# Ten-inch FPV quadcopter: product brief

**Who and why**
- For experienced first-person-view pilots who fly long outdoor routes and carry large packs or an extra camera.
- They crash, and they want to repair the craft in the field with their own tools.

**What it is**
- An open-frame, battery-electric quadcopter with ten-inch propellers, sold without battery or video antenna.

**Targets**
- Carries 2 kg on top, battery included.
- Full thrust of 35 N per rotor.
- Hovers with the full load on no more than 630 W.
- No more than 1.05 kg without battery.
- With propellers turning, stays within a 650 mm square.
- The camera tilts from level to at least 30° up, set by hand.
- Six-cell packs up to 135 mm long sit centred.
- A pilot replaces a broken arm in 15 minutes with hand tools.

**Must fit**
- Battery: 22.2 V (25.2 V full), XT60 plug.
- Spare motors: four M3 on a 19 mm circle. Spare propellers: M5 shaft.
- Flight electronics: M3 on a 30.5 mm square. Video transmitter: M2 on a 20 mm square.
- Camera: 19 mm wide, M2 side screws.
- Video antenna: SMA, 1/4-36 thread. Control radio: 2.4 GHz.

**Environment**
- Outdoors; takes off from and lands on grass and dusty ground.

**Volume and money**
- 1,000 craft a year.
- Retail price about €650; factory cost no more than €300.

**Shop and suppliers**
- A small drone maker with machining, sheet cutting, printing and electronics assembly. Regular suppliers do moulding, casting, sheet metal, heat treatment, coatings and standard parts.

The designer's answer:

## What 2 kg and 35 N ask for

I allow 0.94 kg for the craft, so it flies at 2.94 kg, or 28.8 N. Each rotor hovers at 7.2 N. Full thrust is 4 × 35 = 140 N, 4.9 times the weight. The load then presses on its seat with 2 × 140 / 2.94 = 95 N. That force sizes the top of the craft, and 35 N at the end of an arm sizes the frame.

Below, x points to the nose, y to the left and z up.

## Keeping four discs off the battery

The propellers turn at the height of the top plate, so their discs must pass beside the body.

| Choice | Alternative | Why it loses |
|---|---|---|
| Wide X, motors 274 mm apart along x and 325 mm across | Square X, 274 mm each way | The discs come within 10 mm of the centre line and hit the 43 mm wide top plate |
| | Square X, 325 mm each way | It fits the 650 mm square, but the arms grow from 181 to 197 mm and bend a third more |
| Four bolted arms | One-piece frame plate | One broken arm scraps the frame and misses the 15-minute repair |
| Phenolic laminate | Carbon-epoxy sheet | About six times stiffer, but several times the sheet price, and it shields the radio |
| | Aluminium arms | At 7 mm thick about 33 g more each, which brings the craft to 1.08 kg; thinner ones stay bent after a crash, and both shield the radio |
| Direct-drive outrunner | Geared motor | Adds a gearbox and its wear, when the outrunner already gives the torque |

The wide X leaves 20 mm between front and rear discs and 71 mm between left and right. The swept outline is 528 × 579 mm.

## The arm joint

Each arm is 17 × 7 mm, at 54.5° to the centre line. Its root lies between a 3 mm belly plate and a 3 mm lower plate. A 7 mm centre key fills the room between the roots and carries the board bolts. Two M3 bolts, 24 mm apart, hold each arm. The inner one runs on into a standoff, and the outer one into a press nut.

- Bolt forces: 35 × 181 / 24 = 264 N at the outer bolt and 229 N at the inner.
- Stress at the outer bolt hole: 35 × 157 / (13.7 × 7² / 6) = 49 MPa, about half of what the laminate bears in bending. The hole's edge about doubles the stress, which uses up the margin.
- Deflection at 8 GPa: 35 × 157³ / (3 × 8,000 × 486) = 12 mm at full thrust, and 2.4 mm in hover.

The deflection is what the cheap sheet costs us. The price target speaks for it, but it stays open, and I return to it in the check.

## Torque for a ten-inch propeller

At 900 rpm/V the motor gives 0.0106 N m/A: 0.3 N m at 28 A lasting, and 0.6 N m at 58 A peak.

- **Full thrust.** The ideal power for 35 N through a 254 mm disc is 588 W. At 13,500 rpm, 0.6 N m is 848 W. The propeller must therefore reach 69 % of ideal, which is demanding.
- **Hover.** Torque falls with thrust to about 0.12 N m, well under the lasting 0.3.
- **Hover power.** The ideal is 4 × 55 = 219 W, so 630 W allows an overall efficiency of 35 %.

Three blades carry more thrust than two in the fixed diameter. Two propellers turn each way, so their torques cancel.

The wound stator is bought. Fourteen magnets run 0.2 mm outside it, in a steel ring with a 1.6 mm wall. Two 5 × 11 × 5 mm bearings sit with centres 17 mm apart in the base. Thrust goes from the propeller nut through the shaft to a screw and washer under the lower bearing, and from that bearing into a step in the base. An O-ring squeezed from 1 to 0.8 mm preloads both bearings. The propeller nut clamps hub and cap against the shaft's collar. Motor torque passes through the cap's serrated seat, so the shaft doesn't have to carry it.

## A 35 mm bay for camera and boards

The camera sets the height. Tilted 30° up, the top corner of its lens stands 15.6 mm above the pivot, and the bay gives 17 mm. Contact comes at 37° up and 42.5° down. Two side plates hold the camera by M2 screws with wave washers. These plates stand 0.05 mm taller than the standoffs, so the top plate clamps them.

The speed controller and flight controller sit on silicone grommets, one above the other. The video transmitter and receiver are behind them.

The battery lies on 4 mm foam. Four low screw heads, 2 mm high, stay below the foam's surface.

## Leads that survive a crash

- Battery leads are 4.5 mm thick. They are tied to two standoffs and lean back through a rubber grommet, clear of a centred pack.
- Each motor has a three-pole plug taped to its arm, so that an arm change needs no soldering.
- The capacitor's wires are bowed, so the speed controller can move on its grommets.
- The control antenna lies across the underside of the rear left arm. The laminate doesn't conduct, so it casts no radio shadow.
- A rubber foot, 15 mm high, stands under each arm's tip, 16 mm beyond the motor's axis. On the belly's screw heads alone, the antenna's tie would clear flat ground by only 1 mm; the feet make that 11 mm. With the full load each foot bears 7.2 N and the arm bends by 7.2 × 173³ / (3 × 8,000 × 486) = 3.2 mm, which leaves the tie about 8 mm. In a hard, level landing the belly touches at 23 N per foot, before the arms are stressed as much as at full thrust.

## How each piece is made

At 1,000 craft, routing sheet and turning bar needs no dedicated tooling. Moulds are kept for shapes that would be slow to cut.

| Pieces | Material | Process | What it asks of the shape |
|---|---|---|---|
| Belly, lower and top plates, key, arms | Phenolic laminate | Routed, 3 mm cutter; a finer one for the camera plates' slots | Inside corners of 1.5 mm radius or more outside those slots, whose ends are widened |
| Camera plates | Phenolic laminate | Routed, 1.5 mm cutter | Relief cuts beside the tabs |
| Standoffs | Aluminium 7075 | Turned, tapped, anodised | Blind threads |
| Motor base, bell cap | Aluminium 7075 | Turned, milled, anodised | Bearing and shaft seats turned |
| Flux ring | Mild steel S235 | Turned, coated | Plain tube |
| Shaft | Stainless steel 420 | Turned, hardened, ground | Stepped diameters |
| Propellers | PA6-GF30 | Injection moulded, one mould per hand | Draft, cored hub |
| Antenna mount | TPU | Injection moulded, jack hole drilled | Parting plane, draft |
| Battery pad | Foam | Die-cut | One flat outline |
| Two control boards | FR4 | Etched, assembled and lacquered | 30.5 mm pattern; sockets, solder pads and barometer masked |

Stators, magnets, bearings, radio parts, camera, plugs, feet, straps and fasteners are bought.

## Building it and changing an arm

1. Build and balance the motors.
2. Stack belly plate, key, arms and lower plate; bolt them and add the standoffs.
3. Fit the motors and feet, then the speed controller, plugs, flight controller and radio parts. Brush lacquer on the speed controller's pads once the leads are soldered.
4. Fit the antenna mount and the camera with its side plates.
5. Pass the battery leads through the top plate, screw it down, and add pad, battery plug and straps.
6. Fit the propellers last.

To change an arm, the pilot cuts the tape, opens the plug, takes out two bolts from below and pulls the arm outward. Four screws move the motor to the new arm, which comes with its press nut, and a fifth moves the foot. On the rear left arm the antenna tie must be cut too.

## Check against the brief

| Target | Verdict |
|---|---|
| 2 kg on top | Not shown at full thrust: of about 100 MPa, the top plate bears 21 at 95 N, but the arms 49, doubled at the bolt hole; they need more width there or a stronger sheet, then a fatigue test |
| 35 N per rotor | To be tested; needs a propeller at 69 % of ideal, or else a stronger motor, and the battery plug allows it on all four rotors for only 1 s at a time |
| Hover on 630 W | To be tested |
| 1.05 kg | Met by estimate, 0.94 kg |
| 650 mm square | Met, 528 × 579 mm |
| Camera level to 30° up | Met, 37° up; at 30° the top plate's edge stands about 45° above the lens axis and may show in a wide picture; if it does, it must be cut back |
| 135 mm pack centred | Met; the leads leave room for almost 150 mm |
| Arm in 15 minutes | To be tested |
| Interfaces | Met as drawn: XT60; M3 on 19 mm circle and 30.5 mm square; M5 shaft; M2 on 20 mm; 19 mm camera, M2; SMA 1/4-36; 2.4 GHz |
| Grass and dust | Partly met: plates without lightening holes shield the boards from below, and the feet hold the control antenna's tie 11 mm above flat ground, or about 8 mm with the full load; but the motors are open, and landing tests must show whether the feet are high enough for grass or must be longer |
| €300 factory cost | Not costed, nor is the €650 retail price checked; both need a priced parts list; laminate sheet, bought stators and few moulds serve it |

Points that stay open (what they ask of software and manual isn't in the model yet):

- **Soft arms.** With 0.14 kg at its end, an arm swings at about 23 Hz. Control gains must allow for that, and flight tests must prove it. If they don't, the arms need a stiffer sheet, which would fit the same outline.
- **Battery plug.** Hover draws 28 A and the plug bears 60 A, but full throttle draws up to 232 A. That is for short bursts only, so the flight controller adds up, over time, the square of the current less the square of 60 A. The sum never falls below zero, so a long hover doesn't earn a longer burst. At 50,000 A² s, which is 1 s of full throttle or 18 s at 80 A, it cuts the throttle back to 45 A, still 1.6 times what hover draws, until the sum is back at zero 32 s later. A bench test must still show how hot the plug gets. The brief fixes the XT60, so the client must say whether such short bursts are enough.
- **No fuse or switch** in the main battery line. The pilot disarms by radio and pulls the plug. If the radio link is lost for 1 s, the flight controller levels the craft, lets it sink at 1 m/s by its barometer and stops the rotors once it has touched down, so that nobody reaches for the plug past turning propellers. The craft drifts with the wind on its way down, and flight tests must prove that it knows the ground when it meets it. A short in the line could start a fire, so it needs a fuse that passes the bursts.
- **Open motors and bay.** Iron grit can jam the 0.2 mm air gap, and rain can reach the boards. Either can bring the craft down. The manual therefore has the pilot turn each rotor by hand before every flight, with the battery still unplugged, and clean out any grit. The two control boards are lacquered, but their sockets and the video transmitter stay bare, so the craft isn't fit for rain. The motors need grit screens, and the bay a cover if the client's "outdoors" includes rain, which I have yet to hear.

design.py (build123d, millimetres) builds the pieces and their assembly, and ends with product, the parts list, where each made piece names the folder of its shop programs. Its other words: bodies: what moves as one, the first standing still; joins: how the copies of a body hold; joints: a tree, each at 0 in the pose drawn; holds_by: the pair that keeps a setting, or hand, or load; stops: copies that meet at the end of a range; cables: drawn only; order: each copy with the way it comes from, and how far; show: about six seconds of the product at work; in_place: wound, tied or threaded where it sits; carries: the load of its use; yearly: how many are made in a year; spec: the ratings, loads, sizes and flows of such a product; drives: what moves each axis; tools: tool points with their payload; balances: it walks, flies, swims or balances; tolerances: datums, sizes and fits that matter, by piece. Part 1 of 2:

FILE: design.py
"""Ten-inch FPV quadcopter: x to the nose, y to the left, z up."""
import math
from bisect import bisect
from functools import cache
from itertools import accumulate

from build123d import *


# ---------------------------------------------------------------- fasteners
M3, M3_CLEAR, M3_CORE, HEAD_CLEAR = 3, 3.3, 2.5, 6.5
M2, M2_CLEAR = 2, 2.3
BUTTON_H = 1.65  # ISO 7380 M3 head
LOW_HEAD_H, LOW_HEAD_KEY = 2, 2  # DIN 7984 M3 under the battery, so that the heads stay below the foam
CLINCH_D, CLINCH_H, CLINCH_HOLE, CLINCH_SHANK = 6.3, 1.5, 4.2, 0.9
DRILL_POINT = math.tan(math.radians(31))  # depth of a 118 degree point over its radius

# ---------------------------------------------------------------- frame
BELLY_T, ARM_T, LOWER_T, TOP_T, PAD_T = 3, 7, 3, 2, 4
POST_D, POST_H, POST_EDGE, POST_THREAD, POST_DRILLED = 4.5, 35, 0.1, 9, 11
FOOT_AT, FOOT_D, FOOT_H, FOOT_FLOOR = 16, 12, 15, 3  # beyond the motor's axis; the craft stands on these, with the antenna's tie off the ground
Z_BELLY = FOOT_H - BELLY_T
LIFT = Z_BELLY - BUTTON_H  # of the belly's screw heads off the ground; the guides of straps and wires count their heights from there
Z_ARM = Z_BELLY + BELLY_T
Z_DECK = Z_ARM + ARM_T
Z_BAY = Z_DECK + LOWER_T
Z_TOP = Z_BAY + POST_H
Z_PAD = Z_TOP + TOP_T
STACK = 30.5  # flight stack pattern, 30.5 x 30.5, M3
POST_Y, NOSE_X, MID_X, TAIL_X, TAIL_Y = STACK / 2, 93, 32, -112, 14.5
ARM_ANGLE, ARM_L, ARM_W, ARM_BOLTS = 54.5, 181, 17, 24
ARM_ROOT, ARM_BEVEL = 9, 4  # root behind the inner bolt
MOTOR_PAD_W, BUMPER = 24.5, 23
MOTOR_PCD, MOTOR_OPENING = 19, 8  # motor pattern: four M3 on a 19 circle
KEY_PLAY = 0.15  # round the arm roots
CENTRE_HOLE = 18  # lightens the key; the plates shut it above and below
TOP_W, PAD_W, PAD_L, WAIST_W = 43, 40, 171, 42
WINDOW_W, WINDOW_R = 20, 3
MID_WINDOW, FRONT_WINDOW = (-24, 26), (38, 79)
REAR_WINDOW = (-57, -38)  # in the pad
GUARD_X, GUARD_HOLE, GUARD_BORE, GUARD_D, GUARD_LIP = -74, 16, 12, 21, 2  # grommet 16 x 12 for the battery leads
PAD_NOTCH_W, PAD_MOUTH_W = 7, 11

# ---------------------------------------------------------------- camera and its plates
CAMERA_W, CAMERA_H, CAMERA_DEEP, LENS_D, LENS_REACH = 19, 19, 9, 14, 19  # micro camera, 19 x 19
CAMERA_X, CAMERA_Z, CAMERA_TILT = 69, 18, 15
CAMERA_THREAD, CAMERA_WASHER_T = 4, 0.3
CHEEK_T, CHEEK_HEEL, CHEEK_BACK, CHEEK_FRONT = 2, 57, 65.5, 86.5
CHEEK_H = POST_H + 0.05  # the top plate is sprung over the camera plates and clamps them
CHEEK_Y = (CAMERA_W + CHEEK_T) / 2
LOW_TAB, HIGH_TAB, TAB_PLAY, RELIEF = (64, 80), (82, CHEEK_FRONT - 0.5), 0.15, 1.8
SPARE_HOLES, SPARE_D = (74, 78, 82), 2
CHEEK_SLOT = (75, 8, 16, 6)  # x, z, length, height

# ---------------------------------------------------------------- motor 3115, heights from its mounting face
BELL_D, RING_Z, RING_H = 37.2, 9, 18
RING_BORE = 34  # 1.6 of iron behind the magnets carries their flux at under 1.7 T
BASE_D, BASE_T, BASE_NECK, BASE_SCALLOP, BASE_SCALLOP_AT = 31, 5, 15.6, 7.5, 16  # under the bell
STATOR_D, STATOR_H, STATOR_Z, STATOR_BORE, YOKE_D, TEETH = 31, 15, 10.5, 14, 17.6, 12
TOOTH_W = 3  # wide enough for a magnet's flux; stacked from insulated laminations of 0.2
TUBE_D, TUBE_TOP = STATOR_BORE - 0.04, STATOR_Z + STATOR_H
COIL_RISE = 1.8
MAGNETS, MAGNET_ARC, AIR_GAP, GLUE = 14, 18, 0.2, 0.02
COMB_H, COMB_SLOT = 1.5, 5.45  # teeth on the bell cap space the magnets
PUTTY_ARC, PUTTY_H = 30, 1  # balancing putty under the magnets; place and amount differ from bell to bell
BEARING_BORE, BEARING_D, BEARING_W, BALL_PCD, BALL_D = 5, 11, 5, 8, 1.6  # 685 ZZ
JOURNAL_D = BEARING_BORE - 0.01  # 5 f5: 0.002 to 0.015 of play, so that the preload slides the inner rings
SEAT_BORE, STEP_BORE = BEARING_D - 0.01, 9.5  # light press fit
BEARING_Z = (3.5, TUBE_TOP - BEARING_W)
SHIM_T, ORING_CORD, ORING_ROOM, WASHER_T = 0.2, 1, 0.8, 0.5  # the bearings' preload; the shim is picked, 0.1 to 0.3, for this room
COLLAR_D, COLLAR_Z = 7.6, TUBE_TOP + SHIM_T + ORING_ROOM
CAP_Z, SEAT_Z, SEAT_D = 28, 32, 13
CROWN = [(SEAT_D / 2, 31.5), (12, 31.1), (17.2, 29.9)]  # radius and height of the spokes' arch; from its end they fall steeply to the rim
RIM_Z = CAP_Z - 0.1  # the floor of the arches: it breaks through into the recess, and leaves the rim
SPIGOT_BORE, CAP_BORE = 32.4, 6
SPIGOT_H = RING_Z + RING_H - TUBE_TOP + COMB_H
RING_PRESS, SHAFT_PRESS = 0.05, 0.03
SPOKES, SPOKE_W, ARCH_R = 5, 5.6, 5.5
FORK_SPAN, FORK_W, FORK_R = (6.8, 14), 5.9, 1.05  # a three-cornered window forks each spoke into two ribs
FLUTE_D, FLUTE_PATH = 3, ((11, 30.6), (19.5, 28.7))  # radius and height of the flute's floor, from the fork out through the spoke's end
SERRATIONS, SERRATION_DEEP = 12, 0.25
SHAFT_D, SHAFT_TOP, SHAFT_THREAD, SHAFT_PITCH = 5, 52, 13, 0.8  # M5 propeller shaft
STUD_D = SHAFT_D - 0.02  # centres the propeller
SHAFT_HOLLOW, SHAFT_HOLLOW_DEEP, SHAFT_TAPPED, SHAFT_DRILLED = 2, 6, 7, 9
LEAD_IN = 0.3

# ---------------------------------------------------------------- propeller: ten inches, six of pitch, three blades
BLADES, HUB_D, HUB_H, HUB_BORE, HUB_DRAFT = 3, 19, 9, SHAFT_D, 1
CORINGS, CORING_D, CORING_AT, CORING_DEEP = 6, 3.4, 6, 6.5
EDGE_T, CAMBER, BLADE_SECTIONS = 0.55, 0.05, 45
BLADE = [  # guides of the faired blade: radius; y and z of the leading edge; y and z of the trailing edge; thickness
    (4, 6.2, 6.9, -5, 2.1, 4.4), (11, 7.6, 8, -5.5, 1.6, 3.8), (19, 8.7, 9, -7.2, 1.1, 3.1), (28, 9.4, 9.6, -8.9, 0.8, 2.8), (37, 9.9, 9.8, -10.5, 0.9, 2.6),
    (48, 10.4, 9.5, -9.6, 1.4, 2.4), (62, 10.6, 8.8, -8.4, 2, 2.1), (78, 10.2, 7.8, -7.1, 2.6, 1.8), (93, 9, 6.8, -5.9, 3, 1.55), (106, 7.3, 6, -4.9, 3.3, 1.35),
    (116, 5.4, 5.3, -4.2, 3.5, 1.2), (122.5, 4, 4.9, -3.7, 3.6, 1.1), (126, 2.2, 4.6, -3.5, 3.6, 1), (127, -1.4, 4, -3.3, 3.6, 0.8)]  # the shoulder is at 37; from there the trailing edge runs straight to the tip
ROTORS = {  # side along x, side along y, hand (1: anticlockwise from above), angle of a blade, angle of a spoke
    "rear right": (-1, -1, -1, 2, 25), "front right": (1, -1, 1, 15, 41),
    "front left": (1, 1, -1, 103, 17), "rear left": (-1, 1, 1, 79.5, 61)}

# ---------------------------------------------------------------- flight stack
BOARD_T, BOARD_HOLE, BOARD_R = 1.6, 4, 3
ESC_L, ESC_W, FC_W = 50, 46, 40
GROMMET_D, GROMMET_FOOT, GROMMET_HEAD, STACK_BOLT_L = 6, 3, 3.6, 35
GROMMET_H, GROMMET_SQUEEZE = GROMMET_FOOT + BOARD_T + GROMMET_HEAD, 0.5
Z_GROMMET = Z_BAY + CLINCH_H
Z_ESC = Z_GROMMET + GROMMET_FOOT
Z_FC = Z_ESC + GROMMET_H
PHASE_PITCH, PHASE_Y, PHASE_HOLE = 5.8, 21.1, 1.8  # motor pads along both sides
BATTERY_PAD_X, BATTERY_PAD_Y, BATTERY_HOLE = -21.8, 7, 3
FULL_VOLTS, PEAK_AMPS = 25.2, 58  # six full cells; one motor's peak
CAP_D, CAP_L, CAP_X, CAP_LEADS, CAP_LEAD_D, CAP_LEAD_L = 12.5, 20, -32, 5, 0.6, 1  # 1000 uF 35 V
CAP_PAD_X, CAP_HOLE = -23, 1.2
FOAM_T = 1  # mounting tape under capacitor and receiver
Z_CAP = Z_BAY + 0.7 * FOAM_T + CAP_D / 2
ESC_SOCKET = (ESC_L / 2, 0)
FC_SOCKETS = {"harness": (1, 0, -1), "camera": (1, 4, 1), "video": (-1, 0, 1), "receiver": (-1, 8.3, 1), "spare": (-1, -8.3, 1)}  # end, y, side
SOCKET_MID = 1.5  # JST SH: wires above the board

# ---------------------------------------------------------------- radio parts
VTX_X, VTX_W, VTX_HOLES, VTX_T, VTX_SPACER = -70, 26, 20, 1.2, 3  # 20 x 20, M2
MMCX_Z, MMCX_OUT = VTX_T + 1.8, 2
COAX_PLUG_L, COAX_SLEEVE_L, COAX_SLEEVE_D = 5, 10, 3.6
RX_AT, RX_SIZE, UFL_X, UFL_H = (-97, 10), (13, 11, 3.5), -4, 1.4
DIPOLE_ARM, DIPOLE_AT, DIPOLE_SPAN, DIPOLE_D = (-1, 1), 76, 56, 2  # half a wave at 2.4 GHz, across the underside of the rear left arm
DIPOLE_HUB, DIPOLE_STEM = (4, 10, 2.6), (7, 4)
MOUNT_H, MOUNT_PART, SLEEVE_D, SLEEVE_BORE, SLEEVE_EDGE, MOUNT_WALL, MOUNT_DRAFT = 17, 7, 8.6, 4.25, 1, 2, 1
PRONG_SPLAY, PRONG_L, PRONG_OUT, PRONG_EDGE = 9, 26.5, 3, 1.5
PRONG_SLOT, PRONG_SLOT_W = (7.5, 19.5), 2.2
PRONG = [  # guides, from the sleeve's axis out: distance, offset outward, width, underside, top
    (0, 0, 8, 0.6, 14), (4, 1.8, 7.6, 2.4, 11), (10, PRONG_OUT, 6.8, 4.2, 9.8), (18, PRONG_OUT, 6.4, 4.6, 9.6), (PRONG_L, PRONG_OUT, 6.2, 4.8, 9.6)]
HOOD_X, HOOD_Z, HOOD_TILT, HOOD_FRONT = -11, 17, 50, -1
HOOD = [(MOUNT_PART, 15.6, 16), (15, 15.2, 14), (22.5, 11.5, 7.5)]  # the dome: height, reach to the rear, half its width
ROOM_TOP, ROOM_BACK, ROOM_DRAFT = 19.5, -12.8, 4  # the hollow under it
SMA_D, SMA_HOLE, SMA_AF, SMA_HEX_H, SMA_THREAD, SMA_TAIL, SMA_WASHER_D = 6.35, 6.5, 8, 2.5, 11, 8, 9.5  # SMA bulkhead jack, 1/4-36
KEYWAY_W, KEYWAY_DEEP, KEYWAY_DRAFT = SMA_AF + 0.05, 3, 0.5  # under the hood; narrows onto the flats of the jack's hexagon

# ---------------------------------------------------------------- plugs, leads and straps
MR60_W, MR60_H, MR60_L, MR60_PITCH, MR60_AT = 20, 8.4, 17, 5.8, 59  # Amass MR60
XT60_W, XT60_H, XT60_L, XT60_PITCH, XT60_AT = 16, 8.2, 16, 7.2, (-110, 1, 62.5 + LIFT)  # Amass XT60H
COVER_L, PIN_D, TAPE_W, TAPE_T = 9, 3.5, 10.5, 0.3
PHASE_D, BATTERY_D, CAP_WIRE_D, SIGNAL_D, COAX_D, RX_COAX_D = 2.6, 4.5, 1.8, 0.9, 1.8, 1.13
SLEEVE_SPAN, SLEEVE_Z = (ARM_L - 33, ARM_L - 19), 2
GUARD_TILT = 33  # the battery leads lean back through their grommet, and leave the pad free for a centred pack of 150
TIE_W, TIE_T, TIE_Z = 2.5, 1, 25 + LIFT  # each battery lead is tied to a standoff
LEAD_BOWS = {(-1, -1): (1.5, 3, -3), (1, -1): (16, -8, -1), (1, 1): (14, 3, 1), (-1, 1): (1.5, 3, -3)}  # each motor's slack: height, and two sways
SPARE_PLUG_AT = (-52, -56, 22 + LIFT)
STRAP_W, STRAP_T, STRAP_SECTIONS = 20, 1.5, 49
SEAM_IN, SEAM_W, SEAM_DEEP, STITCH_D, STITCH_L, STITCH_PITCH = 2.8, 0.8, 0.3, 1, 2.8, 4.4
TAB_END_W, TAB_CORNER, TAB_CURL, TAB_SECTIONS = 14, 2.5, 2, 21
TAB_TAPER = 0.3  # over this share of its length the tab narrows, and curls up for the fingers
BUCKLE_WIRE, BUCKLE_SPAN, BUCKLE_W = 1.6, 7.3, 23.5
EYE_R = BUCKLE_WIRE / 2 + STRAP_T + 0.2
REAR_LOOP = [  # guides of the faired loop: x, y, z and roll; from the fold at the buckle over the top, and back under the plate
    (-51.5, -67.5, 64.5, -4), (-57.5, -60, 81, -6), (-64.5, -39.5, 92, -8), (-69.5, -10, 94.5, -6), (-73, 21.5, 98, -6), (-75, 49, 90, -7), (-70.5, 55, 66.5, -3),
    (-60.5, 42, 48.5, 6), (-51, 21, 41.5, 12), (-49, -2.5, 42.5, 14), (-51, -24.5, 46, 16), (-51, -44, 55, 16), (-52, -61.5, 64.5, 16)]
FRONT_LOOP = [
    (-6.5, -68, 59, 12), (-21, -49.5, 65.5, 24), (-36, -30, 73.5, 30), (-50, -9.5, 82, 24), (-60, 16.5, 89.5, 6), (-52.5, 44.5, 87, -12), (-41.5, 59, 67, -21),
    (-25, 49.5, 46, -22), (-17.5, 23, 41, -20), (-17, -4, 45, -16), (-14, -30, 47.5, -10), (-16, -52, 50.5, -2), (-9, -65, 54.5, 5)]
REAR_TAB, FRONT_TAB = (0.33, 8.5), (0.315, 4)  # the share of the loop that the tab lies on, and how far its end lies askew

UP = (Align.CENTER, Align.CENTER, Align.MIN)
DOWN = (Align.CENTER, Align.CENTER, Align.MAX)
QUARTERS = [(sx, sy) for sx, sy, *_ in ROTORS.values()]


def on_arm(x, y, sx=1, sy=1):
    """The place in plan of a point x along an arm from its inner bolt, and y toward the waist."""
    c, s = math.cos(math.radians(ARM_ANGLE)), math.sin(math.radians(ARM_ANGLE))
    return sx * (MID_X + x * c - y * s), sy * (POST_Y + x * s + y * c)


def arm_place(sx, sy, x=0, z=0):
    return Location((*on_arm(x, 0, sx, sy), z), (0, 0, math.degrees(math.atan2(sy * math.tan(math.radians(ARM_ANGLE)), sx))))


MID_POSTS = [on_arm(0, 0, *q) for q in QUARTERS]
END_POSTS = [(x, side * y) for x, y in ((NOSE_X, POST_Y), (TAIL_X, TAIL_Y)) for side in (-1, 1)]
OUTER_BOLTS = [on_arm(ARM_BOLTS, 0, *q) for q in QUARTERS]
FEET = [on_arm(ARM_L + FOOT_AT, 0, *q) for q in QUARTERS]
STACK_BOLTS = [(sx * STACK / 2, sy * STACK / 2) for sx, sy in QUARTERS]
VTX_BOLTS = [(VTX_X + sx * VTX_HOLES / 2, sy * VTX_HOLES / 2) for sx, sy in QUARTERS]
MOTOR_BOLTS = [(sx * MOTOR_PCD / 8 ** 0.5, sy * MOTOR_PCD / 8 ** 0.5) for sx, sy in QUARTERS]
LOBE = [(18.5, WAIST_W / 2, 12), (45, 47, 8), (58, 38, 8)]  # clamps an arm's root


# ================================================================ sketches
def rounded(corners):
    """A polygon of (x, y, corner radius)."""
    with BuildSketch() as outline:
        area = sum(a[0] * b[1] - a[1] * b[0] for a, b in zip(corners, corners[1:] + corners[:1]))
        Polygon(*[c[:2] for c in (corners if area > 0 else corners[::-1])], align=None)
        for x, y, radius in corners:
            if radius:
                fillet(outline.vertices().sort_by_distance((x, y, 0))[0], radius)
    return outline.sketch


def both_sides(half):
    return half + [(x, -y, r) for x, y, r in half[::-1] if y]


def both_ends(quarter):
    return [(-x, y, r) for x, y, r in quarter[::-1]] + quarter


def window(span, width, radius):
    return rounded(both_sides([(span[0], width / 2, radius), (span[1], width / 2, radius)]))


def tab_slot(tab, y):
    """Takes a camera plate's tab; the widened ends give the cutter room."""
    x0, x1, half, r = tab[0] - TAB_PLAY, tab[1] + TAB_PLAY, CHEEK_T / 2 + TAB_PLAY, RELIEF / 2 - 0.1
    side = [(x0, half + 1, r), (x0 + RELIEF, half + 1, r), (x0 + RELIEF, half, 0), (x1 - RELIEF, half, 0), (x1 - RELIEF, half + 1, r), (x1, half + 1, r)]
    return rounded([(px, py + y, pr) for px, py, pr in both_sides(side)])


def revolved(points):
    """A half section of (radius, z), to be turned about z."""
    with BuildSketch(Plane.XZ) as section:
        Polygon(*points, align=None)
    return section.sketch


def drill(places, d):
    """Round holes, to be extruded through a plate."""
    with BuildSketch() as holes:
        with Locations(*places):
            Circle(d / 2)
    return holes.sketch


def faired(guides, t):
    """The row at t, from 0 to 1, of a cubic B-spline from the first guide to the last. It is drawn toward the others, and never swings past them."""
    beyond = lambda end, near: [2 * a - b for a, b in zip(end, near)]
    rows, spans = [beyond(*guides[:2]), *guides, beyond(guides[-1], guides[-2])], len(guides) - 1
    k = min(max(int(t * spans), 0), spans - 1)
    s = t * spans - k
    shares = ((1 - s) ** 3, 3 * s ** 3 - 6 * s * s + 4, 3 * (1 - s) ** 3 - 6 * (1 - s) ** 2 + 4, s ** 3)
    return [sum(share * v for share, v in zip(shares, column)) / 6 for column in zip(*rows[k:k + 4])]


def hexagon(across_flats):
    with BuildSketch() as outline:
        RegularPolygon(across_flats / 2, 6, major_radius=False)
    return outline.sketch


# ================================================================ frame
def make_top_plate():
    edge = TOP_W / 2
    outline = [(-116, 4, 3), (-127, 8, 3), (-126, 14.5, 3), (-108, edge, 6), (85, edge, 3), (89, 19.5, 3), (NOSE_X + 4.2, 19.5, 4), (NOSE_X + 4.2, 11, 3.8), (87.5, 9.5, 2.5)]
    with BuildPart() as plate:
        extrude(rounded(both_sides(outline)), TOP_T)
        for span in (MID_WINDOW, FRONT_WINDOW):
            extrude(window(span, WINDOW_W, WINDOW_R), TOP_T, mode=Mode.SUBTRACT)
        extrude(drill([(GUARD_X, 0)], GUARD_HOLE), TOP_T, mode=Mode.SUBTRACT)
        for side in (-1, 1):
            extrude(tab_slot(HIGH_TAB, side * CHEEK_Y), TOP_T, mode=Mode.SUBTRACT)
        extrude(drill(MID_POSTS + END_POSTS, M3_CLEAR), TOP_T, mode=Mode.SUBTRACT)
    return plate.part


def make_lower_plate():
    tail = [(TAIL_X - 4, TAIL_Y + 3.7, 3.6), (-106, TAIL_Y + 3.7, 6), (-100, 17, 6)]
    nose = [(NOSE_X + 4.2, 19, 3.8), (NOSE_X + 4.2, 11, 3), (89, 8, 3)]
    with BuildPart() as plate:
        extrude(rounded(both_sides(tail + both_ends(LOBE + [(52.5, 20.3, 6)]) + nose)), LOWER_T)
        for side in (-1, 1):
            extrude(tab_slot(LOW_TAB, side * CHEEK_Y), LOWER_T, mode=Mode.SUBTRACT)
        for places, d in ((MID_POSTS + END_POSTS, M3_CLEAR), (OUTER_BOLTS + STACK_BOLTS, CLINCH_HOLE), (VTX_BOLTS, M2_CLEAR)):
            extrude(drill(places, d), LOWER_T, mode=Mode.SUBTRACT)
    return plate.part


def make_belly_plate():
    with BuildPart() as plate:
        extrude(rounded(both_sides(both_ends(LOBE + [(39, 11, 10)]))), BELLY_T)
        extrude(drill(MID_POSTS + OUTER_BOLTS, M3_CLEAR), BELLY_T, mode=Mode.SUBTRACT)
        extrude(drill(STACK_BOLTS, HEAD_CLEAR), BELLY_T, mode=Mode.SUBTRACT)
    return plate.part


def make_centre_key():  # fills the room between the arm roots and carries the stack bolts
    back, side, half = -ARM_ROOT - KEY_PLAY, ARM_W / 2 + KEY_PLAY, ARM_W / 2 - ARM_BEVEL + KEY_PLAY / 2
    socket = [(*on_arm(back + side - half, side), 1), (*on_arm(back, half), 2), (*on_arm(back, -half), 2), (*on_arm(back + side - half, -side), 1)]
    with BuildPart() as key:
        extrude(rounded(both_sides(both_ends([(20, 20, 3)] + socket))), ARM_T)
        extrude(drill(STACK_BOLTS, M3_CLEAR), ARM_T, mode=Mode.SUBTRACT)
        extrude(drill([(0, 0)], CENTRE_HOLE), ARM_T, mode=Mode.SUBTRACT)
    return key.part


def make_arm():
    half, pad = ARM_W / 2, MOTOR_PAD_W / 2
    outline = [(-ARM_ROOT, half - ARM_BEVEL, 2), (ARM_BEVEL - ARM_ROOT, half, 2), (ARM_L - 21, half, 20), (ARM_L - 9, pad, 12), (ARM_L + 6, pad, 12), (ARM_L + BUMPER, 5, 4)]
    with BuildPart() as arm:
        extrude(rounded(both_sides(outline)), ARM_T)
        extrude(drill([(ARM_L + FOOT_AT, 0)], CLINCH_HOLE), ARM_T, mode=Mode.SUBTRACT)  # for the foot's press nut
        extrude(drill([(0, 0), (ARM_BOLTS, 0)] + [(ARM_L + x, y) for x, y in MOTOR_BOLTS], M3_CLEAR), ARM_T, mode=Mode.SUBTRACT)
        extrude(drill([(ARM_L, 0)], MOTOR_OPENING), ARM_T, mode=Mode.SUBTRACT)
    return arm.part


def make_camera_plate():
    """Drawn flat: x as in the craft, y up from the lower plate."""
    r, low, high = RELIEF / 2 - 0.1, 0.2 - LOWER_T, POST_H + TOP_T - 0.2
    outline = [(CHEEK_HEEL, 0, 1), (LOW_TAB[0] - RELIEF, 0, 0), (LOW_TAB[0] - RELIEF, 1, r), (LOW_TAB[0], 1, r), (LOW_TAB[0], low, 0.5),
               (LOW_TAB[1], low, 0.5), (LOW_TAB[1], 1, r), (LOW_TAB[1] + RELIEF, 1, r), (LOW_TAB[1] + RELIEF, 0, 0), (CHEEK_FRONT, 0, 1),
               (CHEEK_FRONT, POST_H - 4, 2), (HIGH_TAB[1], POST_H - 2, 2), (HIGH_TAB[1], high, 0.5), (HIGH_TAB[0], high, 0.5),
               (HIGH_TAB[0], CHEEK_H - 1, r), (HIGH_TAB[0] - RELIEF, CHEEK_H - 1, r), (HIGH_TAB[0] - RELIEF, CHEEK_H, 0),
               (CHEEK_BACK, CHEEK_H, 2), (CHEEK_BACK, 14.5, 2), (CHEEK_HEEL, 5.5, 2)]
    with BuildPart() as plate:
        extrude(rounded(outline), CHEEK_T)
        with BuildSketch():
            with Locations(CHEEK_SLOT[:2]):
                SlotOverall(*CHEEK_SLOT[2:])
            with Locations((CAMERA_X, CAMERA_Z)):
                Circle(M2_CLEAR / 2)
            with Locations(*[(x, CAMERA_Z) for x in SPARE_HOLES]):
                Circle(SPARE_D / 2)
        extrude(amount=CHEEK_T, mode=Mode.SUBTRACT)
    return plate.part


def tapped_hole(thread, drilled):
    """Half section of a blind M3 hole that runs up from z = 0, from its drill point to its mouth."""
    return [(0, drilled + M3_CORE / 2 * DRILL_POINT), (M3_CORE / 2, drilled), (M3_CORE / 2, thread), (M3 / 2, thread), (M3 / 2, 0)]


def make_standoff():
    r, edge = POST_D / 2, POST_EDGE
    end = tapped_hole(POST_THREAD, POST_DRILLED) + [(r - edge, 0), (r, edge)]
    with BuildPart() as post:
        revolve(revolved(end + [(x, POST_H - z) for x, z in end[::-1]]), Axis.Z)
    return post.part


def make_battery_pad():
    end, room, mouth = -PAD_L / 2, GUARD_D / 2 + 0.5, PAD_MOUTH_W / 2
    notch = [(end - 1, mouth, 0), (end + 2, mouth, 0), (end + 2 + room - mouth, room, 0), (GUARD_X + room, room, WINDOW_R)]
    with BuildPart() as pad:
        with BuildSketch():
            RectangleRounded(PAD_L, PAD_W, 2)
            with Locations(*[(x, math.copysign(PAD_W / 2, y)) for x, y in MID_POSTS]):
                SlotOverall(PAD_W - 2 * POST_Y + PAD_NOTCH_W, PAD_NOTCH_W, rotation=90, mode=Mode.SUBTRACT)
            add(rounded(both_sides(notch)), mode=Mode.SUBTRACT)  # round the leads' grommet
        extrude(amount=PAD_T)
        for span in (MID_WINDOW, FRONT_WINDOW, REAR_WINDOW):
            extrude(window(span, WINDOW_W, WINDOW_R), PAD_T, mode=Mode.SUBTRACT)
    return pad.part


def hood_face():
    tilt = math.radians(HOOD_TILT)
    return Plane((HOOD_X, 0, HOOD_Z), x_dir=(math.cos(tilt), 0, math.sin(tilt)), z_dir=(-math.sin(tilt), 0, math.cos(tilt)))


def hood_room():
    """The hollow under the antenna jack's hood, from the parting face up."""
    plan = [(ROOM_BACK + 0.5, 5, 1), (-7.5, 9.5, 3), (4, 9.5, 0)]
    with BuildPart() as room:
        extrude(Pos(0, 0, MOUNT_PART) * rounded(both_sides(plan)), ROOM_TOP - MOUNT_PART, taper=ROOM_DRAFT)
        split(bisect_by=hood_face().offset(-MOUNT_WALL - KEYWAY_DEEP), keep=Keep.BOTTOM)
        extrude(Pos(0, 0, MOUNT_PART) * window((ROOM_BACK, HOOD_FRONT), KEYWAY_W, 1), ROOM_TOP - MOUNT_PART, taper=KEYWAY_DRAFT)
        split(bisect_by=hood_face().offset(-MOUNT_WALL), keep=Keep.BOTTOM)
    return room.part


def antenna_prong():
    """The left one, along -x from its sleeve's axis: a rounded bar that swells into the sleeve, with a slot for a cable tie."""
    lean = math.tan(math.radians(2 * MOUNT_DRAFT))
    with BuildPart() as prong:
        for k in range(9):
            along, out, width, low, high = faired(PRONG, k / 8)
            flank = [(width / 2 - abs(z - MOUNT_PART) * lean, z, r) for z, r in ((low, PRONG_EDGE), (MOUNT_PART, 0), (high, PRONG_EDGE))]
            with BuildSketch(Plane.YZ.offset(-along)):
                with Locations((out, 0)):
                    add(rounded(both_ends(flank)))
        loft()
        fillet(prong.faces().sort_by(Axis.X)[0].edges(), PRONG_EDGE - 0.2)
        for way in (1, -1):
            extrude(Pos(0, PRONG_OUT, MOUNT_PART) * window([-x for x in PRONG_SLOT], PRONG_SLOT_W, 0.8), way * MOUNT_PART, taper=-MOUNT_DRAFT, mode=Mode.SUBTRACT)
    return prong.part


def make_antenna_mount():
    """Two sleeves for the rear standoffs, a domed hood for the video antenna's jack, and two slotted prongs for the pilot's own fittings."""
    lean, r = math.tan(math.radians(MOUNT_DRAFT)), SLEEVE_D / 2
    sleeve = Plane.XZ * rounded([(0, 0, 0), (r - MOUNT_PART * lean, 0, 0), (r, MOUNT_PART, 0), (r - (MOUNT_H - MOUNT_PART) * lean, MOUNT_H, SLEEVE_EDGE), (0, MOUNT_H, 0)])
    prong = Pos(0, TAIL_Y) * Rot(0, 0, -PRONG_SPLAY) * antenna_prong()
    with BuildPart() as mount:
        for z, reach, half in HOOD:
            with BuildSketch(Plane.XY.offset(z)):
                Ellipse(reach, half)
        loft()
        split(bisect_by=Plane((HOOD_FRONT, 0, MOUNT_PART), z_dir=(1, 0, lean)), keep=Keep.BOTTOM)
        split(bisect_by=hood_face(), keep=Keep.BOTTOM)
        add(hood_room(), mode=Mode.SUBTRACT)
        for side in (-1, 1):
            revolve(Pos(0, side * TAIL_Y) * sleeve, Axis((0, side * TAIL_Y, 0), (0, 0, 1)))
        add(prong)
        mirror(prong, about=Plane.XZ)
        extrude(hood_face() * drill([(0, 0)], SMA_HOLE), -MOUNT_WALL, mode=Mode.SUBTRACT)
        extrude(drill([(0, TAIL_Y), (0, -TAIL_Y)], SLEEVE_BORE), HOOD[-1][0], mode=Mode.SUBTRACT)
    return mount.part


# ================================================================ motor
def make_motor_base():
    seat, step, c = SEAT_BORE / 2, STEP_BORE / 2, LEAD_IN
    low, high = BEARING_Z[0] + BEARING_W, BEARING_Z[1]
    with BuildPart() as base:
        revolve(revolved([(seat + c, 0), (BASE_D / 2 - c, 0), (BASE_D / 2, c), (BASE_D / 2, BASE_T - 1), (BASE_D / 2 - 1, BASE_T), (BASE_NECK / 2, BASE_T),
                          (BASE_NECK / 2, STATOR_Z), (TUBE_D / 2, STATOR_Z), (TUBE_D / 2, TUBE_TOP - c), (TUBE_D / 2 - c, TUBE_TOP), (seat + c, TUBE_TOP),
                          (seat, TUBE_TOP - c), (seat, high), (step, high), (step, low), (seat, low), (seat, c)]), Axis.Z)
        with BuildSketch():
            with PolarLocations(BASE_SCALLOP_AT, 4):
                Circle(BASE_SCALLOP)  # air for the windings, and the leads' way out
            with Locations(*MOTOR_BOLTS):
                Circle(M3 / 2)
        extrude(amount=BASE_T, mode=Mode.SUBTRACT)
    return base.part


def make_stator_core():
    with BuildPart() as core:
        with BuildSketch():
            Circle(STATOR_D / 2)
            Circle(STATOR_D / 2 - 0.9, mode=Mode.SUBTRACT)
            with PolarLocations(STATOR_D / 2, TEETH, 180 / TEETH):
                Rectangle(3, 1.8, mode=Mode.SUBTRACT)  # slot mouths
            with PolarLocations((STATOR_D + YOKE_D) / 4 - 0.5, TEETH):
                Rectangle((STATOR_D - YOKE_D) / 2, TOOTH_W)
            Circle(YOKE_D / 2)
            Circle(STATOR_BORE / 2, mode=Mode.SUBTRACT)
        extrude(amount=STATOR_H)
        Cone(STATOR_BORE / 2 + LEAD_IN, STATOR_BORE / 2, LEAD_IN, align=UP, mode=Mode.SUBTRACT)
    return core.part


def make_stator_winding():
    start, end = YOKE_D / 2 + 0.2, STATOR_D / 2 - 1.4
    with BuildPart() as coil:
        for radius, width in ((start, 4.3), (end, 6.6)):
            with BuildSketch(Plane.YZ.offset(radius)):
                with Locations((0, STATOR_H / 2)):
                    RectangleRounded(width, STATOR_H + 2 * COIL_RISE, 1.7)
        loft()
        Box(STATOR_D, TOOTH_W + 0.04, STATOR_H, align=UP, mode=Mode.SUBTRACT)
    with BuildPart() as winding:
        with PolarLocations(0, TEETH):
            add(coil.part)
        revolve(revolved([(start + 0.6, -COIL_RISE - 0.8), (start + 2.4, -COIL_RISE - 0.8), (start + 2.4, -0.8), (start + 0.6, -0.8)]), Axis.Z)  # links between the coils
    return winding.part


def make_magnet():
    inner, outer = STATOR_D / 2 + AIR_GAP, RING_BORE / 2 - GLUE
    with BuildPart() as magnet:
        revolve(revolved([(inner, 0), (outer, 0), (outer, STATOR_H), (inner, STATOR_H)]), Axis.Z, MAGNET_ARC)
    return magnet.part


def make_balancing_putty():
    inner, outer = SPIGOT_BORE / 2 - 0.5, RING_BORE / 2
    with BuildPart() as putty:
        revolve(revolved([(inner + 0.5, STATOR_Z - PUTTY_H), (outer, STATOR_Z - PUTTY_H), (outer, STATOR_Z), (inner, STATOR_Z)]), Axis.Z, PUTTY_ARC)
    return putty.part


def make_flux_ring():
    r, bore, c = BELL_D / 2, RING_BORE / 2, LEAD_IN
    with BuildPart() as ring:
        revolve(revolved([(bore, 0), (r - c, 0), (r, c), (r, RING_H), (bore + c, RING_H), (bore, RING_H - c)]), Axis.Z)
    return ring.part


def bell_arch():
    """The opening between two spokes, about +x and open to the outside."""
    half, reach = math.pi / SPOKES, BELL_D / 2 + 2
    apex = SPOKE_W / 2 / math.sin(half)
    return rounded(both_sides([(apex, 0, ARCH_R), (reach, (reach - apex) * math.tan(half), 0)]))


def bell_fork():
    return rounded(both_sides([(FORK_SPAN[1], 0, FORK_R), (FORK_SPAN[0], FORK_W / 2, FORK_R)]))


def make_bell_cap():
    r, spigot, rim, c = BELL_D / 2, (RING_BORE + RING_PRESS) / 2, RING_Z + RING_H, LEAD_IN
    ends = [Vector(x, 0, z + FLUTE_D / 2) for x, z in FLUTE_PATH]
    with BuildPart() as flute:
        with BuildSketch(Plane((ends[0] + ends[1]) / 2, x_dir=ends[1] - ends[0], z_dir=(0, 1, 0))):
            SlotCenterToCenter((ends[1] - ends[0]).length, FLUTE_D)
            split(bisect_by=Plane.XZ)
        revolve(axis=Axis(ends[0], ends[1] - ends[0]))
    with BuildPart() as cap:
        with BuildSketch(Plane.XZ):
            with BuildLine():
                Polyline(CROWN[0], (SEAT_D / 2, SEAT_Z), (CAP_BORE / 2, SEAT_Z), (CAP_BORE / 2, CAP_Z + c), (CAP_BORE / 2 + c, CAP_Z), (SPIGOT_BORE / 2, CAP_Z), (SPIGOT_BORE / 2, rim - SPIGOT_H),
                         (spigot - c, rim - SPIGOT_H), (spigot, rim - SPIGOT_H + c), (spigot, rim), (r, rim), (r, RIM_Z - c), CROWN[-1])
                ThreePointArc(*CROWN)
            make_face()
        revolve(axis=Axis.Z)
        with BuildSketch(Plane.XY.offset(RIM_Z)):
            with PolarLocations(0, SPOKES, 180 / SPOKES):
                add(bell_arch())
            with PolarLocations(0, SPOKES):
                add(bell_fork())
        extrude(amount=SEAT_Z - RIM_Z, mode=Mode.SUBTRACT)
        with PolarLocations(0, SPOKES):
            add(flute.part, mode=Mode.SUBTRACT)
        with Locations((0, 0, TUBE_TOP)), PolarLocations(SPIGOT_BORE / 2, MAGNETS, MAGNET_ARC / 2):
            Box(4, COMB_SLOT, COMB_H, align=DOWN, mode=Mode.SUBTRACT)  # each magnet stands on a slot's floor
        with Locations((0, 0, SEAT_Z)), PolarLocations(SEAT_D / 2 - 1.5, SERRATIONS):
            Box(5, SERRATION_DEEP * 2 ** 0.5, SERRATION_DEEP * 2 ** 0.5, rotation=(45, 0, 0), mode=Mode.SUBTRACT)  # the seat bites the propeller
    return cap.part


def make_shaft():
    r, stud, seat, foot, c = JOURNAL_D / 2, STUD_D / 2, (CAP_BORE + SHAFT_PRESS) / 2, BEARING_Z[0], LEAD_IN
    hollow = SHAFT_TOP - SHAFT_HOLLOW_DEEP
    with BuildPart() as shaft:
        revolve(revolved([(x, foot + z) for x, z in tapped_hole(SHAFT_TAPPED, SHAFT_DRILLED)]
                         + [(r - c, foot), (r, foot + c), (r, COLLAR_Z), (COLLAR_D / 2, COLLAR_Z), (COLLAR_D / 2, CAP_Z), (seat, CAP_Z), (seat, SEAT_Z - 2 * c),
                            (seat - c, SEAT_Z - c), (stud, SEAT_Z - c), (stud, SHAFT_TOP - 0.6), (stud - 0.6, SHAFT_TOP), (SHAFT_HOLLOW / 2, SHAFT_TOP),
                            (SHAFT_HOLLOW / 2, hollow), (0, hollow - SHAFT_HOLLOW / 2 * DRILL_POINT)]), Axis.Z)
    return shaft.part


# ================================================================ propeller
def blade_stations():
    return [faired(BLADE, k / (BLADE_SECTIONS - 1)) for k in range(BLADE_SECTIONS)]


def camber_line(station, u):
    """u runs from 0 at the leading edge to 1 at the trailing edge."""
    lead, trail = Vector(station[0], *station[1:3]), Vector(station[0], *station[3:5])
    return lead + (trail - lead) * u + Vector(0, 0, 4 * CAMBER * (trail - lead).length * u * (1 - u))


def blade_section(station):
    """An aerofoil: from the trailing edge's land along the face, round the nose, and along the back."""
    def point(rise):
        half = rise * (EDGE_T + (station[5] - 0.6 * EDGE_T) * (1 - rise ** 2) * 2.6) / 2
        return camber_line(station, rise ** 2) + Vector(0, 0, half)
    steps = range(-8, 9)
    points = [point(math.sin(k * math.pi / 20) / math.sin(0.4 * math.pi)) for k in steps]
    skin = Edge.make_spline(points, parameters=list(steps))
    return Face(Wire([skin, Edge.make_line(points[-1], points[0])]))


def hub_corings():
    """The blind holes that keep the hub's walls thin."""
    with BuildPart() as pins:
        with BuildSketch():
            with PolarLocations(CORING_AT, CORINGS, 30):
                Circle(CORING_D / 2)
        extrude(amount=CORING_DEEP, taper=HUB_DRAFT)
    return pins.part


@cache
def make_propeller_ccw():
    with BuildPart() as blade:
        loft([blade_section(station) for station in blade_stations()])
    with BuildPart() as propeller:
        with BuildSketch():
            Circle(HUB_D / 2)
        extrude(amount=HUB_H, taper=HUB_DRAFT)
        with PolarLocations(0, BLADES):
            add(blade.part)
        add(hub_corings(), mode=Mode.SUBTRACT)
        extrude(drill([(0, 0)], HUB_BORE), HUB_H, mode=Mode.SUBTRACT)
    return propeller.part


def make_propeller_cw():
    with BuildPart() as propeller:
        add(make_propeller_ccw())
        mirror(about=Plane.XZ, mode=Mode.REPLACE)
    return propeller.part


# ================================================================ boards
def stack_board(length, width):
    with BuildSketch() as outline:
        RectangleRounded(length, width, BOARD_R)
        with Locations(*STACK_BOLTS):
            Circle(BOARD_HOLE / 2, mode=Mode.SUBTRACT)
    return outline.sketch


def make_speed_controller():
    with BuildPart() as board:
        extrude(stack_board(ESC_L, ESC_W), BOARD_T)
        with BuildSketch():
            with GridLocations(PHASE_PITCH, 2 * PHASE_Y, 6, 2):
                Circle(PHASE_HOLE / 2)
            for x, pitch, d in ((BATTERY_PAD_X, 2 * BATTERY_PAD_Y, BATTERY_HOLE), (CAP_PAD_X, CAP_LEADS, CAP_HOLE)):
                with Locations((x, pitch / 2), (x, -pitch / 2)):
                    Circle(d / 2)
        extrude(amount=BOARD_T, mode=Mode.SUBTRACT)
    return board.part


def make_flight_controller():
    with BuildPart() as board:
        extrude(stack_board(FC_W, FC_W), BOARD_T)
    return board.part


# ================================================================ bought parts
def make_ring(bore, d, height, edge=0):
    with BuildPart() as ring:
        Cylinder(d / 2, height, align=UP)
        if edge:
            chamfer(ring.edges().filter_by(GeomType.CIRCLE), edge)
        Cylinder(bore / 2, height, align=UP, mode=Mode.SUBTRACT)
    return ring.part


def make_outer_ring():
    with BuildPart() as ring:
        add(make_ring(7.3, BEARING_D, BEARING_W, 0.2))
        with Locations((0, 0, BEARING_W / 2)):
            Torus(BALL_PCD / 2, BALL_D / 2)  # its balls
    return ring.part


def make_inner_ring():
    with BuildPart() as ring:
        add(make_ring(BEARING_BORE, 6.9, BEARING_W))
        with Locations((0, 0, BEARING_W / 2)):
            Torus(BALL_PCD / 2, BALL_D / 2 + 0.02, mode=Mode.SUBTRACT)
    return ring.part


def make_cap_screw(d, length, low=False):
    head, key = {2: (3.8, 1.5), 3: (5.5, LOW_HEAD_KEY if low else 2.5)}[d]
    high = LOW_HEAD_H if low else d
    with BuildPart() as screw:
        revolve(revolved([(0, -length), (0.38 * d, -length), (d / 2, 0.12 * d - length), (d / 2, 0), (head / 2, 0), (head / 2, high - 0.1 * d), (head / 2 - 0.1 * d, high), (0, high)]), Axis.Z)
        extrude(Pos(0, 0, high) * hexagon(key), -0.55 * d, mode=Mode.SUBTRACT)
    return screw.part


def make_button_screw(length):
    with BuildPart() as screw:
        with BuildSketch(Plane.XZ):
            with BuildLine():
                Polyline((1.3, BUTTON_H), (0, BUTTON_H), (0, -length), (1.15, -length), (M3 / 2, 0.36 - length), (M3 / 2, 0), (2.85, 0), (2.85, 0.25))
                RadiusArc((1.3, BUTTON_H), (2.85, 0.25), 3)
            make_face()
        revolve(axis=Axis.Z)
        extrude(Pos(0, 0, BUTTON_H) * hexagon(2), -1.1, mode=Mode.SUBTRACT)
    return screw.part


def make_nut(d, across_flats, height, collar=0, flange=0):
    with BuildPart() as nut:
        extrude(hexagon(across_flats), height)
        corner, flat = across_flats * 0.58, across_flats / 2
        revolve(revolved([(0, 0), (flat, 0), (corner, 0.1 * d), (corner, height - 0.1 * d), (flat, height), (0, height)]), Axis.Z, mode=Mode.INTERSECT)
        if collar:
            revolve(revolved([(0, height), (0.94 * flat, height), (0.94 * flat, height + 0.6 * collar), (0.8 * flat, height + collar), (0, height + collar)]), Axis.Z)
        if flange:
            revolve(revolved([(0, 0), (flange / 2, 0), (flange / 2, 0.8), (flat - 0.2, 1.6), (0, 1.6)]), Axis.Z)
        Cylinder(d / 2, height + collar, align=UP, mode=Mode.SUBTRACT)
    return nut.part


def make_press_nut():
    with BuildPart() as nut:
        Cylinder(CLINCH_D / 2, CLINCH_H, align=UP)
        Cylinder(CLINCH_HOLE / 2, CLINCH_SHANK, align=DOWN)
        Cylinder(M3 / 2, 4 * CLINCH_H, mode=Mode.SUBTRACT)
    return nut.part


def make_foot():
    """Hangs from z = 0; its screw's head lies in the recess."""
    r, bore, recess = FOOT_D / 2, M3_CLEAR / 2, HEAD_CLEAR / 2
    with BuildPart() as foot:
        revolve(revolved([(recess, -FOOT_H), (r - 1, -FOOT_H), (r, 1 - FOOT_H), (r, 0), (bore, 0), (bore, -FOOT_FLOOR), (recess, -FOOT_FLOOR)]), Axis.Z)
    return foot.part


def make_o_ring():
    with BuildPart() as ring:
        Torus((SHAFT_D + ORING_CORD) / 2, ORING_CORD / 2)
    return ring.part


def make_grommet():
    r, neck, bore, top = GROMMET_D / 2, BOARD_HOLE / 2, M3 / 2 + 0.03, GROMMET_FOOT + BOARD_T
    with BuildPart() as grommet:
        revolve(revolved([(bore, 0), (r - 0.6, 0), (r, 0.6), (r, GROMMET_FOOT), (neck, GROMMET_FOOT), (neck, top), (r, top), (r, GROMMET_H - 0.6), (r - 0.6, GROMMET_H), (bore, GROMMET_H)]), Axis.Z)
    return grommet.part


def make_lead_grommet():
    """z = 0 is the top plate's upper face."""
    bore, neck, lip, low, r = GUARD_BORE / 2, GUARD_HOLE / 2, GUARD_D / 2, -TOP_T - GUARD_LIP, 0.4 * GUARD_LIP
    section = [(bore, low, r), (lip, low, r), (lip, -TOP_T, 0), (neck, -TOP_T, 0), (neck, 0, 0), (lip, 0, 0), (lip, GUARD_LIP, r), (bore, GUARD_LIP, r)]
    with BuildPart() as grommet:
        revolve(Plane.XZ * rounded(section), Axis.Z)
    return grommet.part


def make_capacitor():
    """Lies along -x; its leads are cut short, and stranded wires lead on to the speed controller."""
    with BuildPart() as capacitor:
        with BuildSketch(Plane.YZ):
            Circle(CAP_D / 2)
        extrude(amount=-CAP_L)
        fillet(capacitor.edges().filter_by(GeomType.CIRCLE), 0.8)
        extrude(pins(0, CAP_LEADS, 2, CAP_LEAD_D), CAP_LEAD_L)
    return capacitor.part


def plug_section(x, width, height, radius, pitch=0, poles=0, d=0):
    """A plug's cross-section at x, with a row of holes."""
    with BuildSketch(Plane.YZ.offset(x)) as section:
        RectangleRounded(width, height, radius)
        if poles:
            with GridLocations(pitch, 0, poles, 1):
                Circle(d / 2, mode=Mode.SUBTRACT)
    return section.sketch


def pins(x, pitch, poles, d):
    with BuildSketch(Plane.YZ.offset(x)) as section:
        with GridLocations(pitch, 0, poles, 1):
            Circle(d / 2)
    return section.sketch


def make_plug_cover(width, height, pitch, poles, wire):
    """Hides the solder cups; runs from x = 0 toward its leads."""
    with BuildPart() as cover:
        extrude(plug_section(0, width, height, 2.4, pitch, poles, wire + 0.4), COVER_L)
        chamfer(cover.faces().sort_by(Axis.X)[-1].outer_wire().edges(), 0.7)
        with Locations(*[(x, 0, side * height / 2) for x in (2.5, 4.3, 6.1) for side in (-1, 1)]):
            Box(0.7, width - 6, 0.6, mode=Mode.SUBTRACT)  # grip grooves
    return cover.part


def make_arm_plug():
    """The motor's half, with three pins in a shroud."""
    with BuildPart() as plug:
        extrude(plug_section(-3.5, MR60_W, MR60_H, 2.4), MR60_L / 2 + 3.5)
        extrude(plug_section(-3.5, MR60_W - 2, MR60_H - 2, 1.4, MR60_PITCH, 3, PIN_D), 8, mode=Mode.SUBTRACT)
    return plug.part


def make_arm_socket():
    with BuildPart() as socket:
        extrude(plug_section(-MR60_L / 2, MR60_W, MR60_H, 2.4), MR60_L / 2 - 3.5)
        extrude(plug_section(-3.5, MR60_W - 2, MR60_H - 2, 1.4, MR60_PITCH, 3, PIN_D), 7.8)
    return socket.part


def make_tape():
    """Wound round an arm and the connector on it; z = 0 is the arm's top."""
    def loop(t):
        arm, plug = ARM_W / 2 + t, MR60_W / 2 + t
        half = [(-ARM_T - t, arm, t), (2, plug, 2.4 + t), (MR60_H + t, plug, 2.4 + t)]
        return Plane.YZ * rounded([(y, z, r) for z, y, r in both_sides(half)])
    with BuildPart() as tape:
        extrude(loop(TAPE_T), TAPE_W / 2, both=True)
        extrude(loop(0), TAPE_W / 2, both=True, mode=Mode.SUBTRACT)
    return tape.part


def make_sleeve(width, height, length):
    """Shrunk on leads that lie side by side along x."""
    with BuildPart() as sleeve:
        with BuildSketch(Plane.YZ):
            SlotOverall(width + 1, height + 1)
            SlotOverall(width, height, mode=Mode.SUBTRACT)
        extrude(amount=length)
    return sleeve.part

def make_lead_tie():
    """Lies aslant round a standoff and the lead that crosses it."""
    long, wide = POST_D + BATTERY_D, POST_D * 2 ** 0.5 + TIE_W
    with BuildPart() as tie:
        with BuildSketch():
            RectangleRounded(wide + 2 * TIE_T, long + 2 * TIE_T, 2.4 + TIE_T)
            with Locations((0, long / 2 + 2)):
                Rectangle(4, 3)  # its head
            RectangleRounded(wide, long, 2.4, mode=Mode.SUBTRACT)
        extrude(amount=TIE_W / 2, both=True)
    return tie.part


def make_battery_plug():
    """Open toward -x; one side is bevelled, so that the battery fits one way only."""
    def shell(wall):
        w, h, bevel = XT60_W / 2 - wall, XT60_H / 2 - wall, 2.6 - wall / 2
        return Plane.YZ.offset(-XT60_L) * rounded(both_sides([(-w, h, 0.5), (w - bevel, h, 0.5), (w, h - bevel, 0.5)]))
    with BuildPart() as plug:
        extrude(shell(0), XT60_L)
        extrude(shell(0.9), 8.5, mode=Mode.SUBTRACT)
        extrude(pins(1 - XT60_L, XT60_PITCH, 2, PIN_D + 0.5), 8)
        extrude(plug_section(-1.5, XT60_W + 0.6, XT60_H + 0.6, 1.5), 1.5)
    return plug.part


def make_spare_plug():
    with BuildPart() as plug:
        Box(5, 7, 2.8)
        with Locations((0, 2.8, 0)):
            Box(6.4, 1.4, 2.8)
        with BuildSketch(Plane.XZ.offset(-3.5)):
            with GridLocations(1, 0, 4, 1):
                Rectangle(0.8, 1.4)
        extrude(amount=4, mode=Mode.SUBTRACT)
    return plug.part


def make_camera():
    """Looks along +x, and turns about y."""
    with BuildPart() as camera:
        Box(CAMERA_DEEP, CAMERA_W, CAMERA_H)
        fillet(camera.edges().filter_by(Axis.X), 2.5)
        extrude(pins(0, 0, 1, LENS_D - 2), LENS_REACH - 5)
        extrude(pins(LENS_REACH - 5, 0, 1, LENS_D), 5)
        with Locations((LENS_REACH + 5, 0, 0)):
            Sphere(7, mode=Mode.SUBTRACT)
        with Locations((-CAMERA_DEEP / 2, 0, 5)):
            Box(4, 6, 3.2)  # its socket
        for side in (-1, 1):
            with Locations((0, side * CAMERA_W / 2, 0)):
                Cylinder(M2 / 2, 2 * CAMERA_THREAD, rotation=(90, 0, 0), mode=Mode.SUBTRACT)
    return camera.part


def make_video_transmitter():
    with BuildPart() as unit:
        with BuildSketch():
            RectangleRounded(VTX_W, VTX_W, 2)
            with GridLocations(VTX_HOLES, VTX_HOLES, 2, 2):
                Circle(M2_CLEAR / 2, mode=Mode.SUBTRACT)
        extrude(amount=VTX_T)
        with Locations((0, 0, VTX_T)):
            Box(13, VTX_W - 2, 2, align=UP)
            with Locations((0, 0, 2)), GridLocations(0, 3, 1, 8):
                Box(13, 1.2, 2, align=UP)  # cooling fins
            with Locations((VTX_W / 2 - 2.2, 0, 0)):
                Box(4.4, 7, 3, align=UP)  # supply and video socket, entered from above
        extrude(Pos(0, 0, MMCX_Z) * pins(-VTX_W / 2 - MMCX_OUT, 0, 1, 3.8), 6)  # MMCX jack
    return unit.part


def make_coax_plug():
    with BuildPart() as plug:
        extrude(pins(0, 0, 1, 4.2), -COAX_PLUG_L)
        extrude(pins(-COAX_PLUG_L, 0, 1, 3), -3)
    return plug.part


def make_coax_sleeve():
    """Shrunk on the plug's ferrule and the cable behind it."""
    with BuildPart() as sleeve:
        extrude(pins(-COAX_PLUG_L, 0, 1, COAX_SLEEVE_D), -COAX_SLEEVE_L)
        extrude(pins(-COAX_PLUG_L, 0, 1, 3), -COAX_SLEEVE_L, mode=Mode.SUBTRACT)
    return sleeve.part


def make_antenna_jack():
    """Its hexagon bears at z = 0."""
    with BuildPart() as jack:
        Cylinder(SMA_D / 2, SMA_THREAD, align=UP)
        extrude(hexagon(SMA_AF), -SMA_HEX_H)
        Cylinder(1.6, SMA_TAIL, align=DOWN)
        with Locations((0, 0, SMA_THREAD)):
            Cylinder(2.3, 2, align=DOWN, mode=Mode.SUBTRACT)
            Cylinder(0.45, 5, align=DOWN, mode=Mode.SUBTRACT)
    return jack.part


def make_receiver():
    with BuildPart() as receiver:
        Box(*RX_SIZE, align=UP)
        fillet(receiver.edges().filter_by(Axis.X), 1)
        with Locations((UFL_X, 0, RX_SIZE[2])):
            Cylinder(1.3, UFL_H, align=UP)  # U.FL socket, with the antenna's plug on it
    return receiver.part


def make_receiver_antenna():
    """A T dipole along y; its hub lies against z = 0, and its stem points along -x."""
    thick = DIPOLE_HUB[2]
    with BuildPart() as antenna:
        with BuildSketch():
            RectangleRounded(*DIPOLE_HUB[:2], 1)
            RectangleRounded(*DIPOLE_STEM, 0.5, align=(Align.MAX, Align.CENTER))
        extrude(amount=-thick)
        with Locations((0, 0, -thick / 2)):
            Cylinder(DIPOLE_D / 2, DIPOLE_SPAN, rotation=(90, 0, 0))
    return antenna.part


def make_antenna_tie():
    """Drawn round the dipole's stem, the arm and the plug cover on it; z = 0 is the arm's underside."""
    def loop(t):
        cover = MR60_W / 2 + t
        half = [(-DIPOLE_HUB[2] - t, DIPOLE_STEM[1] / 2 + t / 5, t), (-0.7 * t, ARM_W / 2 + t, t), (ARM_T + 2, cover, 2.4 + t), (ARM_T + MR60_H + t, cover, 2.4 + t)]
        return Plane.YZ * rounded([(y, z, r) for z, y, r in both_sides(half)])
    with BuildPart() as tie:
        extrude(loop(TIE_T), TIE_W / 2, both=True)
        with Locations((0, MR60_W / 2 + 2, ARM_T + MR60_H / 2)):
            Box(4, 3, 4)  # its head
        extrude(loop(0), TIE_W / 2, both=True, mode=Mode.SUBTRACT)
    return tie.part


def make_mounting_tape():
    with BuildPart() as tape:
        Box(RX_SIZE[0] - 1, RX_SIZE[1] - 2, FOAM_T, align=UP)
    return tape.part


def strap_plane(loop, t):
    """The webbing's cross-section at t, from 0 to 1, along its loop: x across it, y into the loop."""
    *place, roll = faired(loop, t)
    way = (Vector(faired(loop, t + 0.001)[:3]) - Vector(faired(loop, t - 0.001)[:3])).normalized()
    across = (Vector(1, 0, 0) - way * way.X).rotate(Axis((0, 0, 0), way), roll)
    return Plane(Vector(place) + Vector(0, 0, LIFT), x_dir=across, z_dir=way)


def tab_end(s):
    return max(0, 1 + (s - 1) / TAB_TAPER) ** 2


def tab_width(s):
    return STRAP_W - (STRAP_W - TAB_END_W) * tab_end(s)


def tab_plane(loop, tab, s):
    """The same for the tab, which leaves the buckle one wire above the loop and then hooks into its pile."""
    plane = strap_plane(loop, s * tab[0])
    lift = STRAP_T + BUCKLE_WIRE * max(0, 1 - 4 * s) ** 2 + TAB_CURL * tab_end(s)
    return Plane(plane.origin - plane.y_dir * lift + plane.x_dir * tab[1] * s * s, x_dir=plane.x_dir, z_dir=plane.z_dir)


def tab_stitches(loop, tab):
    """The places of the stitches along both edges of the tab and across its end, each with z along its thread."""
    def seam(s, side):
        plane = tab_plane(loop, tab, s)
        return plane.origin + plane.x_dir * side * (tab_width(s) / 2 - SEAM_IN) - plane.y_dir * STRAP_T / 2, plane.y_dir
    fine = [seam(k / 200, 0)[0] for k in range(201)]
    run = [0, *accumulate((b - a).length for a, b in zip(fine, fine[1:]))]
    marks = [bisect(run, run[-1] - SEAM_IN - 1 - n * STITCH_PITCH) / 200 for n in range(int((run[-1] - SEAM_IN - EYE_R - 1) / STITCH_PITCH) + 1)]
    end = bisect(run, run[-1] - SEAM_IN) / 200
    rows = [[seam(s, side) for s in marks] for side in (-1, 1)] + [[seam(end, side) for side in (-0.95, 0, 0.95)]]
    return [Plane((a + b) / 2, x_dir=inward.cross(b - a), z_dir=b - a).location for row in rows for (a, inward), (b, _) in zip(row, row[1:])]


def buckle_plane(loop):
    """From the bar that the strap folds round, along y to the bar that its other end is sewn on."""
    start = strap_plane(loop, 0)
    fold = start.origin - start.y_dir * (STRAP_T + BUCKLE_WIRE) / 2
    return Plane(fold, x_dir=start.x_dir, z_dir=start.x_dir.cross(strap_plane(loop, 1).origin - fold))


def strap_section():
    """The webbing, with a seam along each edge of its inner face."""
    edge, seam, face = STRAP_W / 2, STRAP_W / 2 - SEAM_IN, STRAP_T / 2
    half = [(seam - SEAM_W / 2, face, 0), (seam, face - SEAM_DEEP, 0), (seam + SEAM_W / 2, face, 0), (edge, face, 0), (edge, -face, 0)]
    return rounded(both_ends(half))


def make_strap(loop):
    """The webbing's turn round the top plate, with an eye on each bar of the buckle."""
    section = strap_section()
    with BuildPart() as strap:
        loft([strap_plane(loop, k / (STRAP_SECTIONS - 1)) * section for k in range(STRAP_SECTIONS)])
        with Locations(buckle_plane(loop)), Locations((0, 0), (0, BUCKLE_SPAN)):
            Cylinder(EYE_R, STRAP_W + 0.6, rotation=(0, 90, 0))
            Cylinder(BUCKLE_WIRE / 2, BUCKLE_W, rotation=(0, 90, 0), mode=Mode.SUBTRACT)
    return strap.part
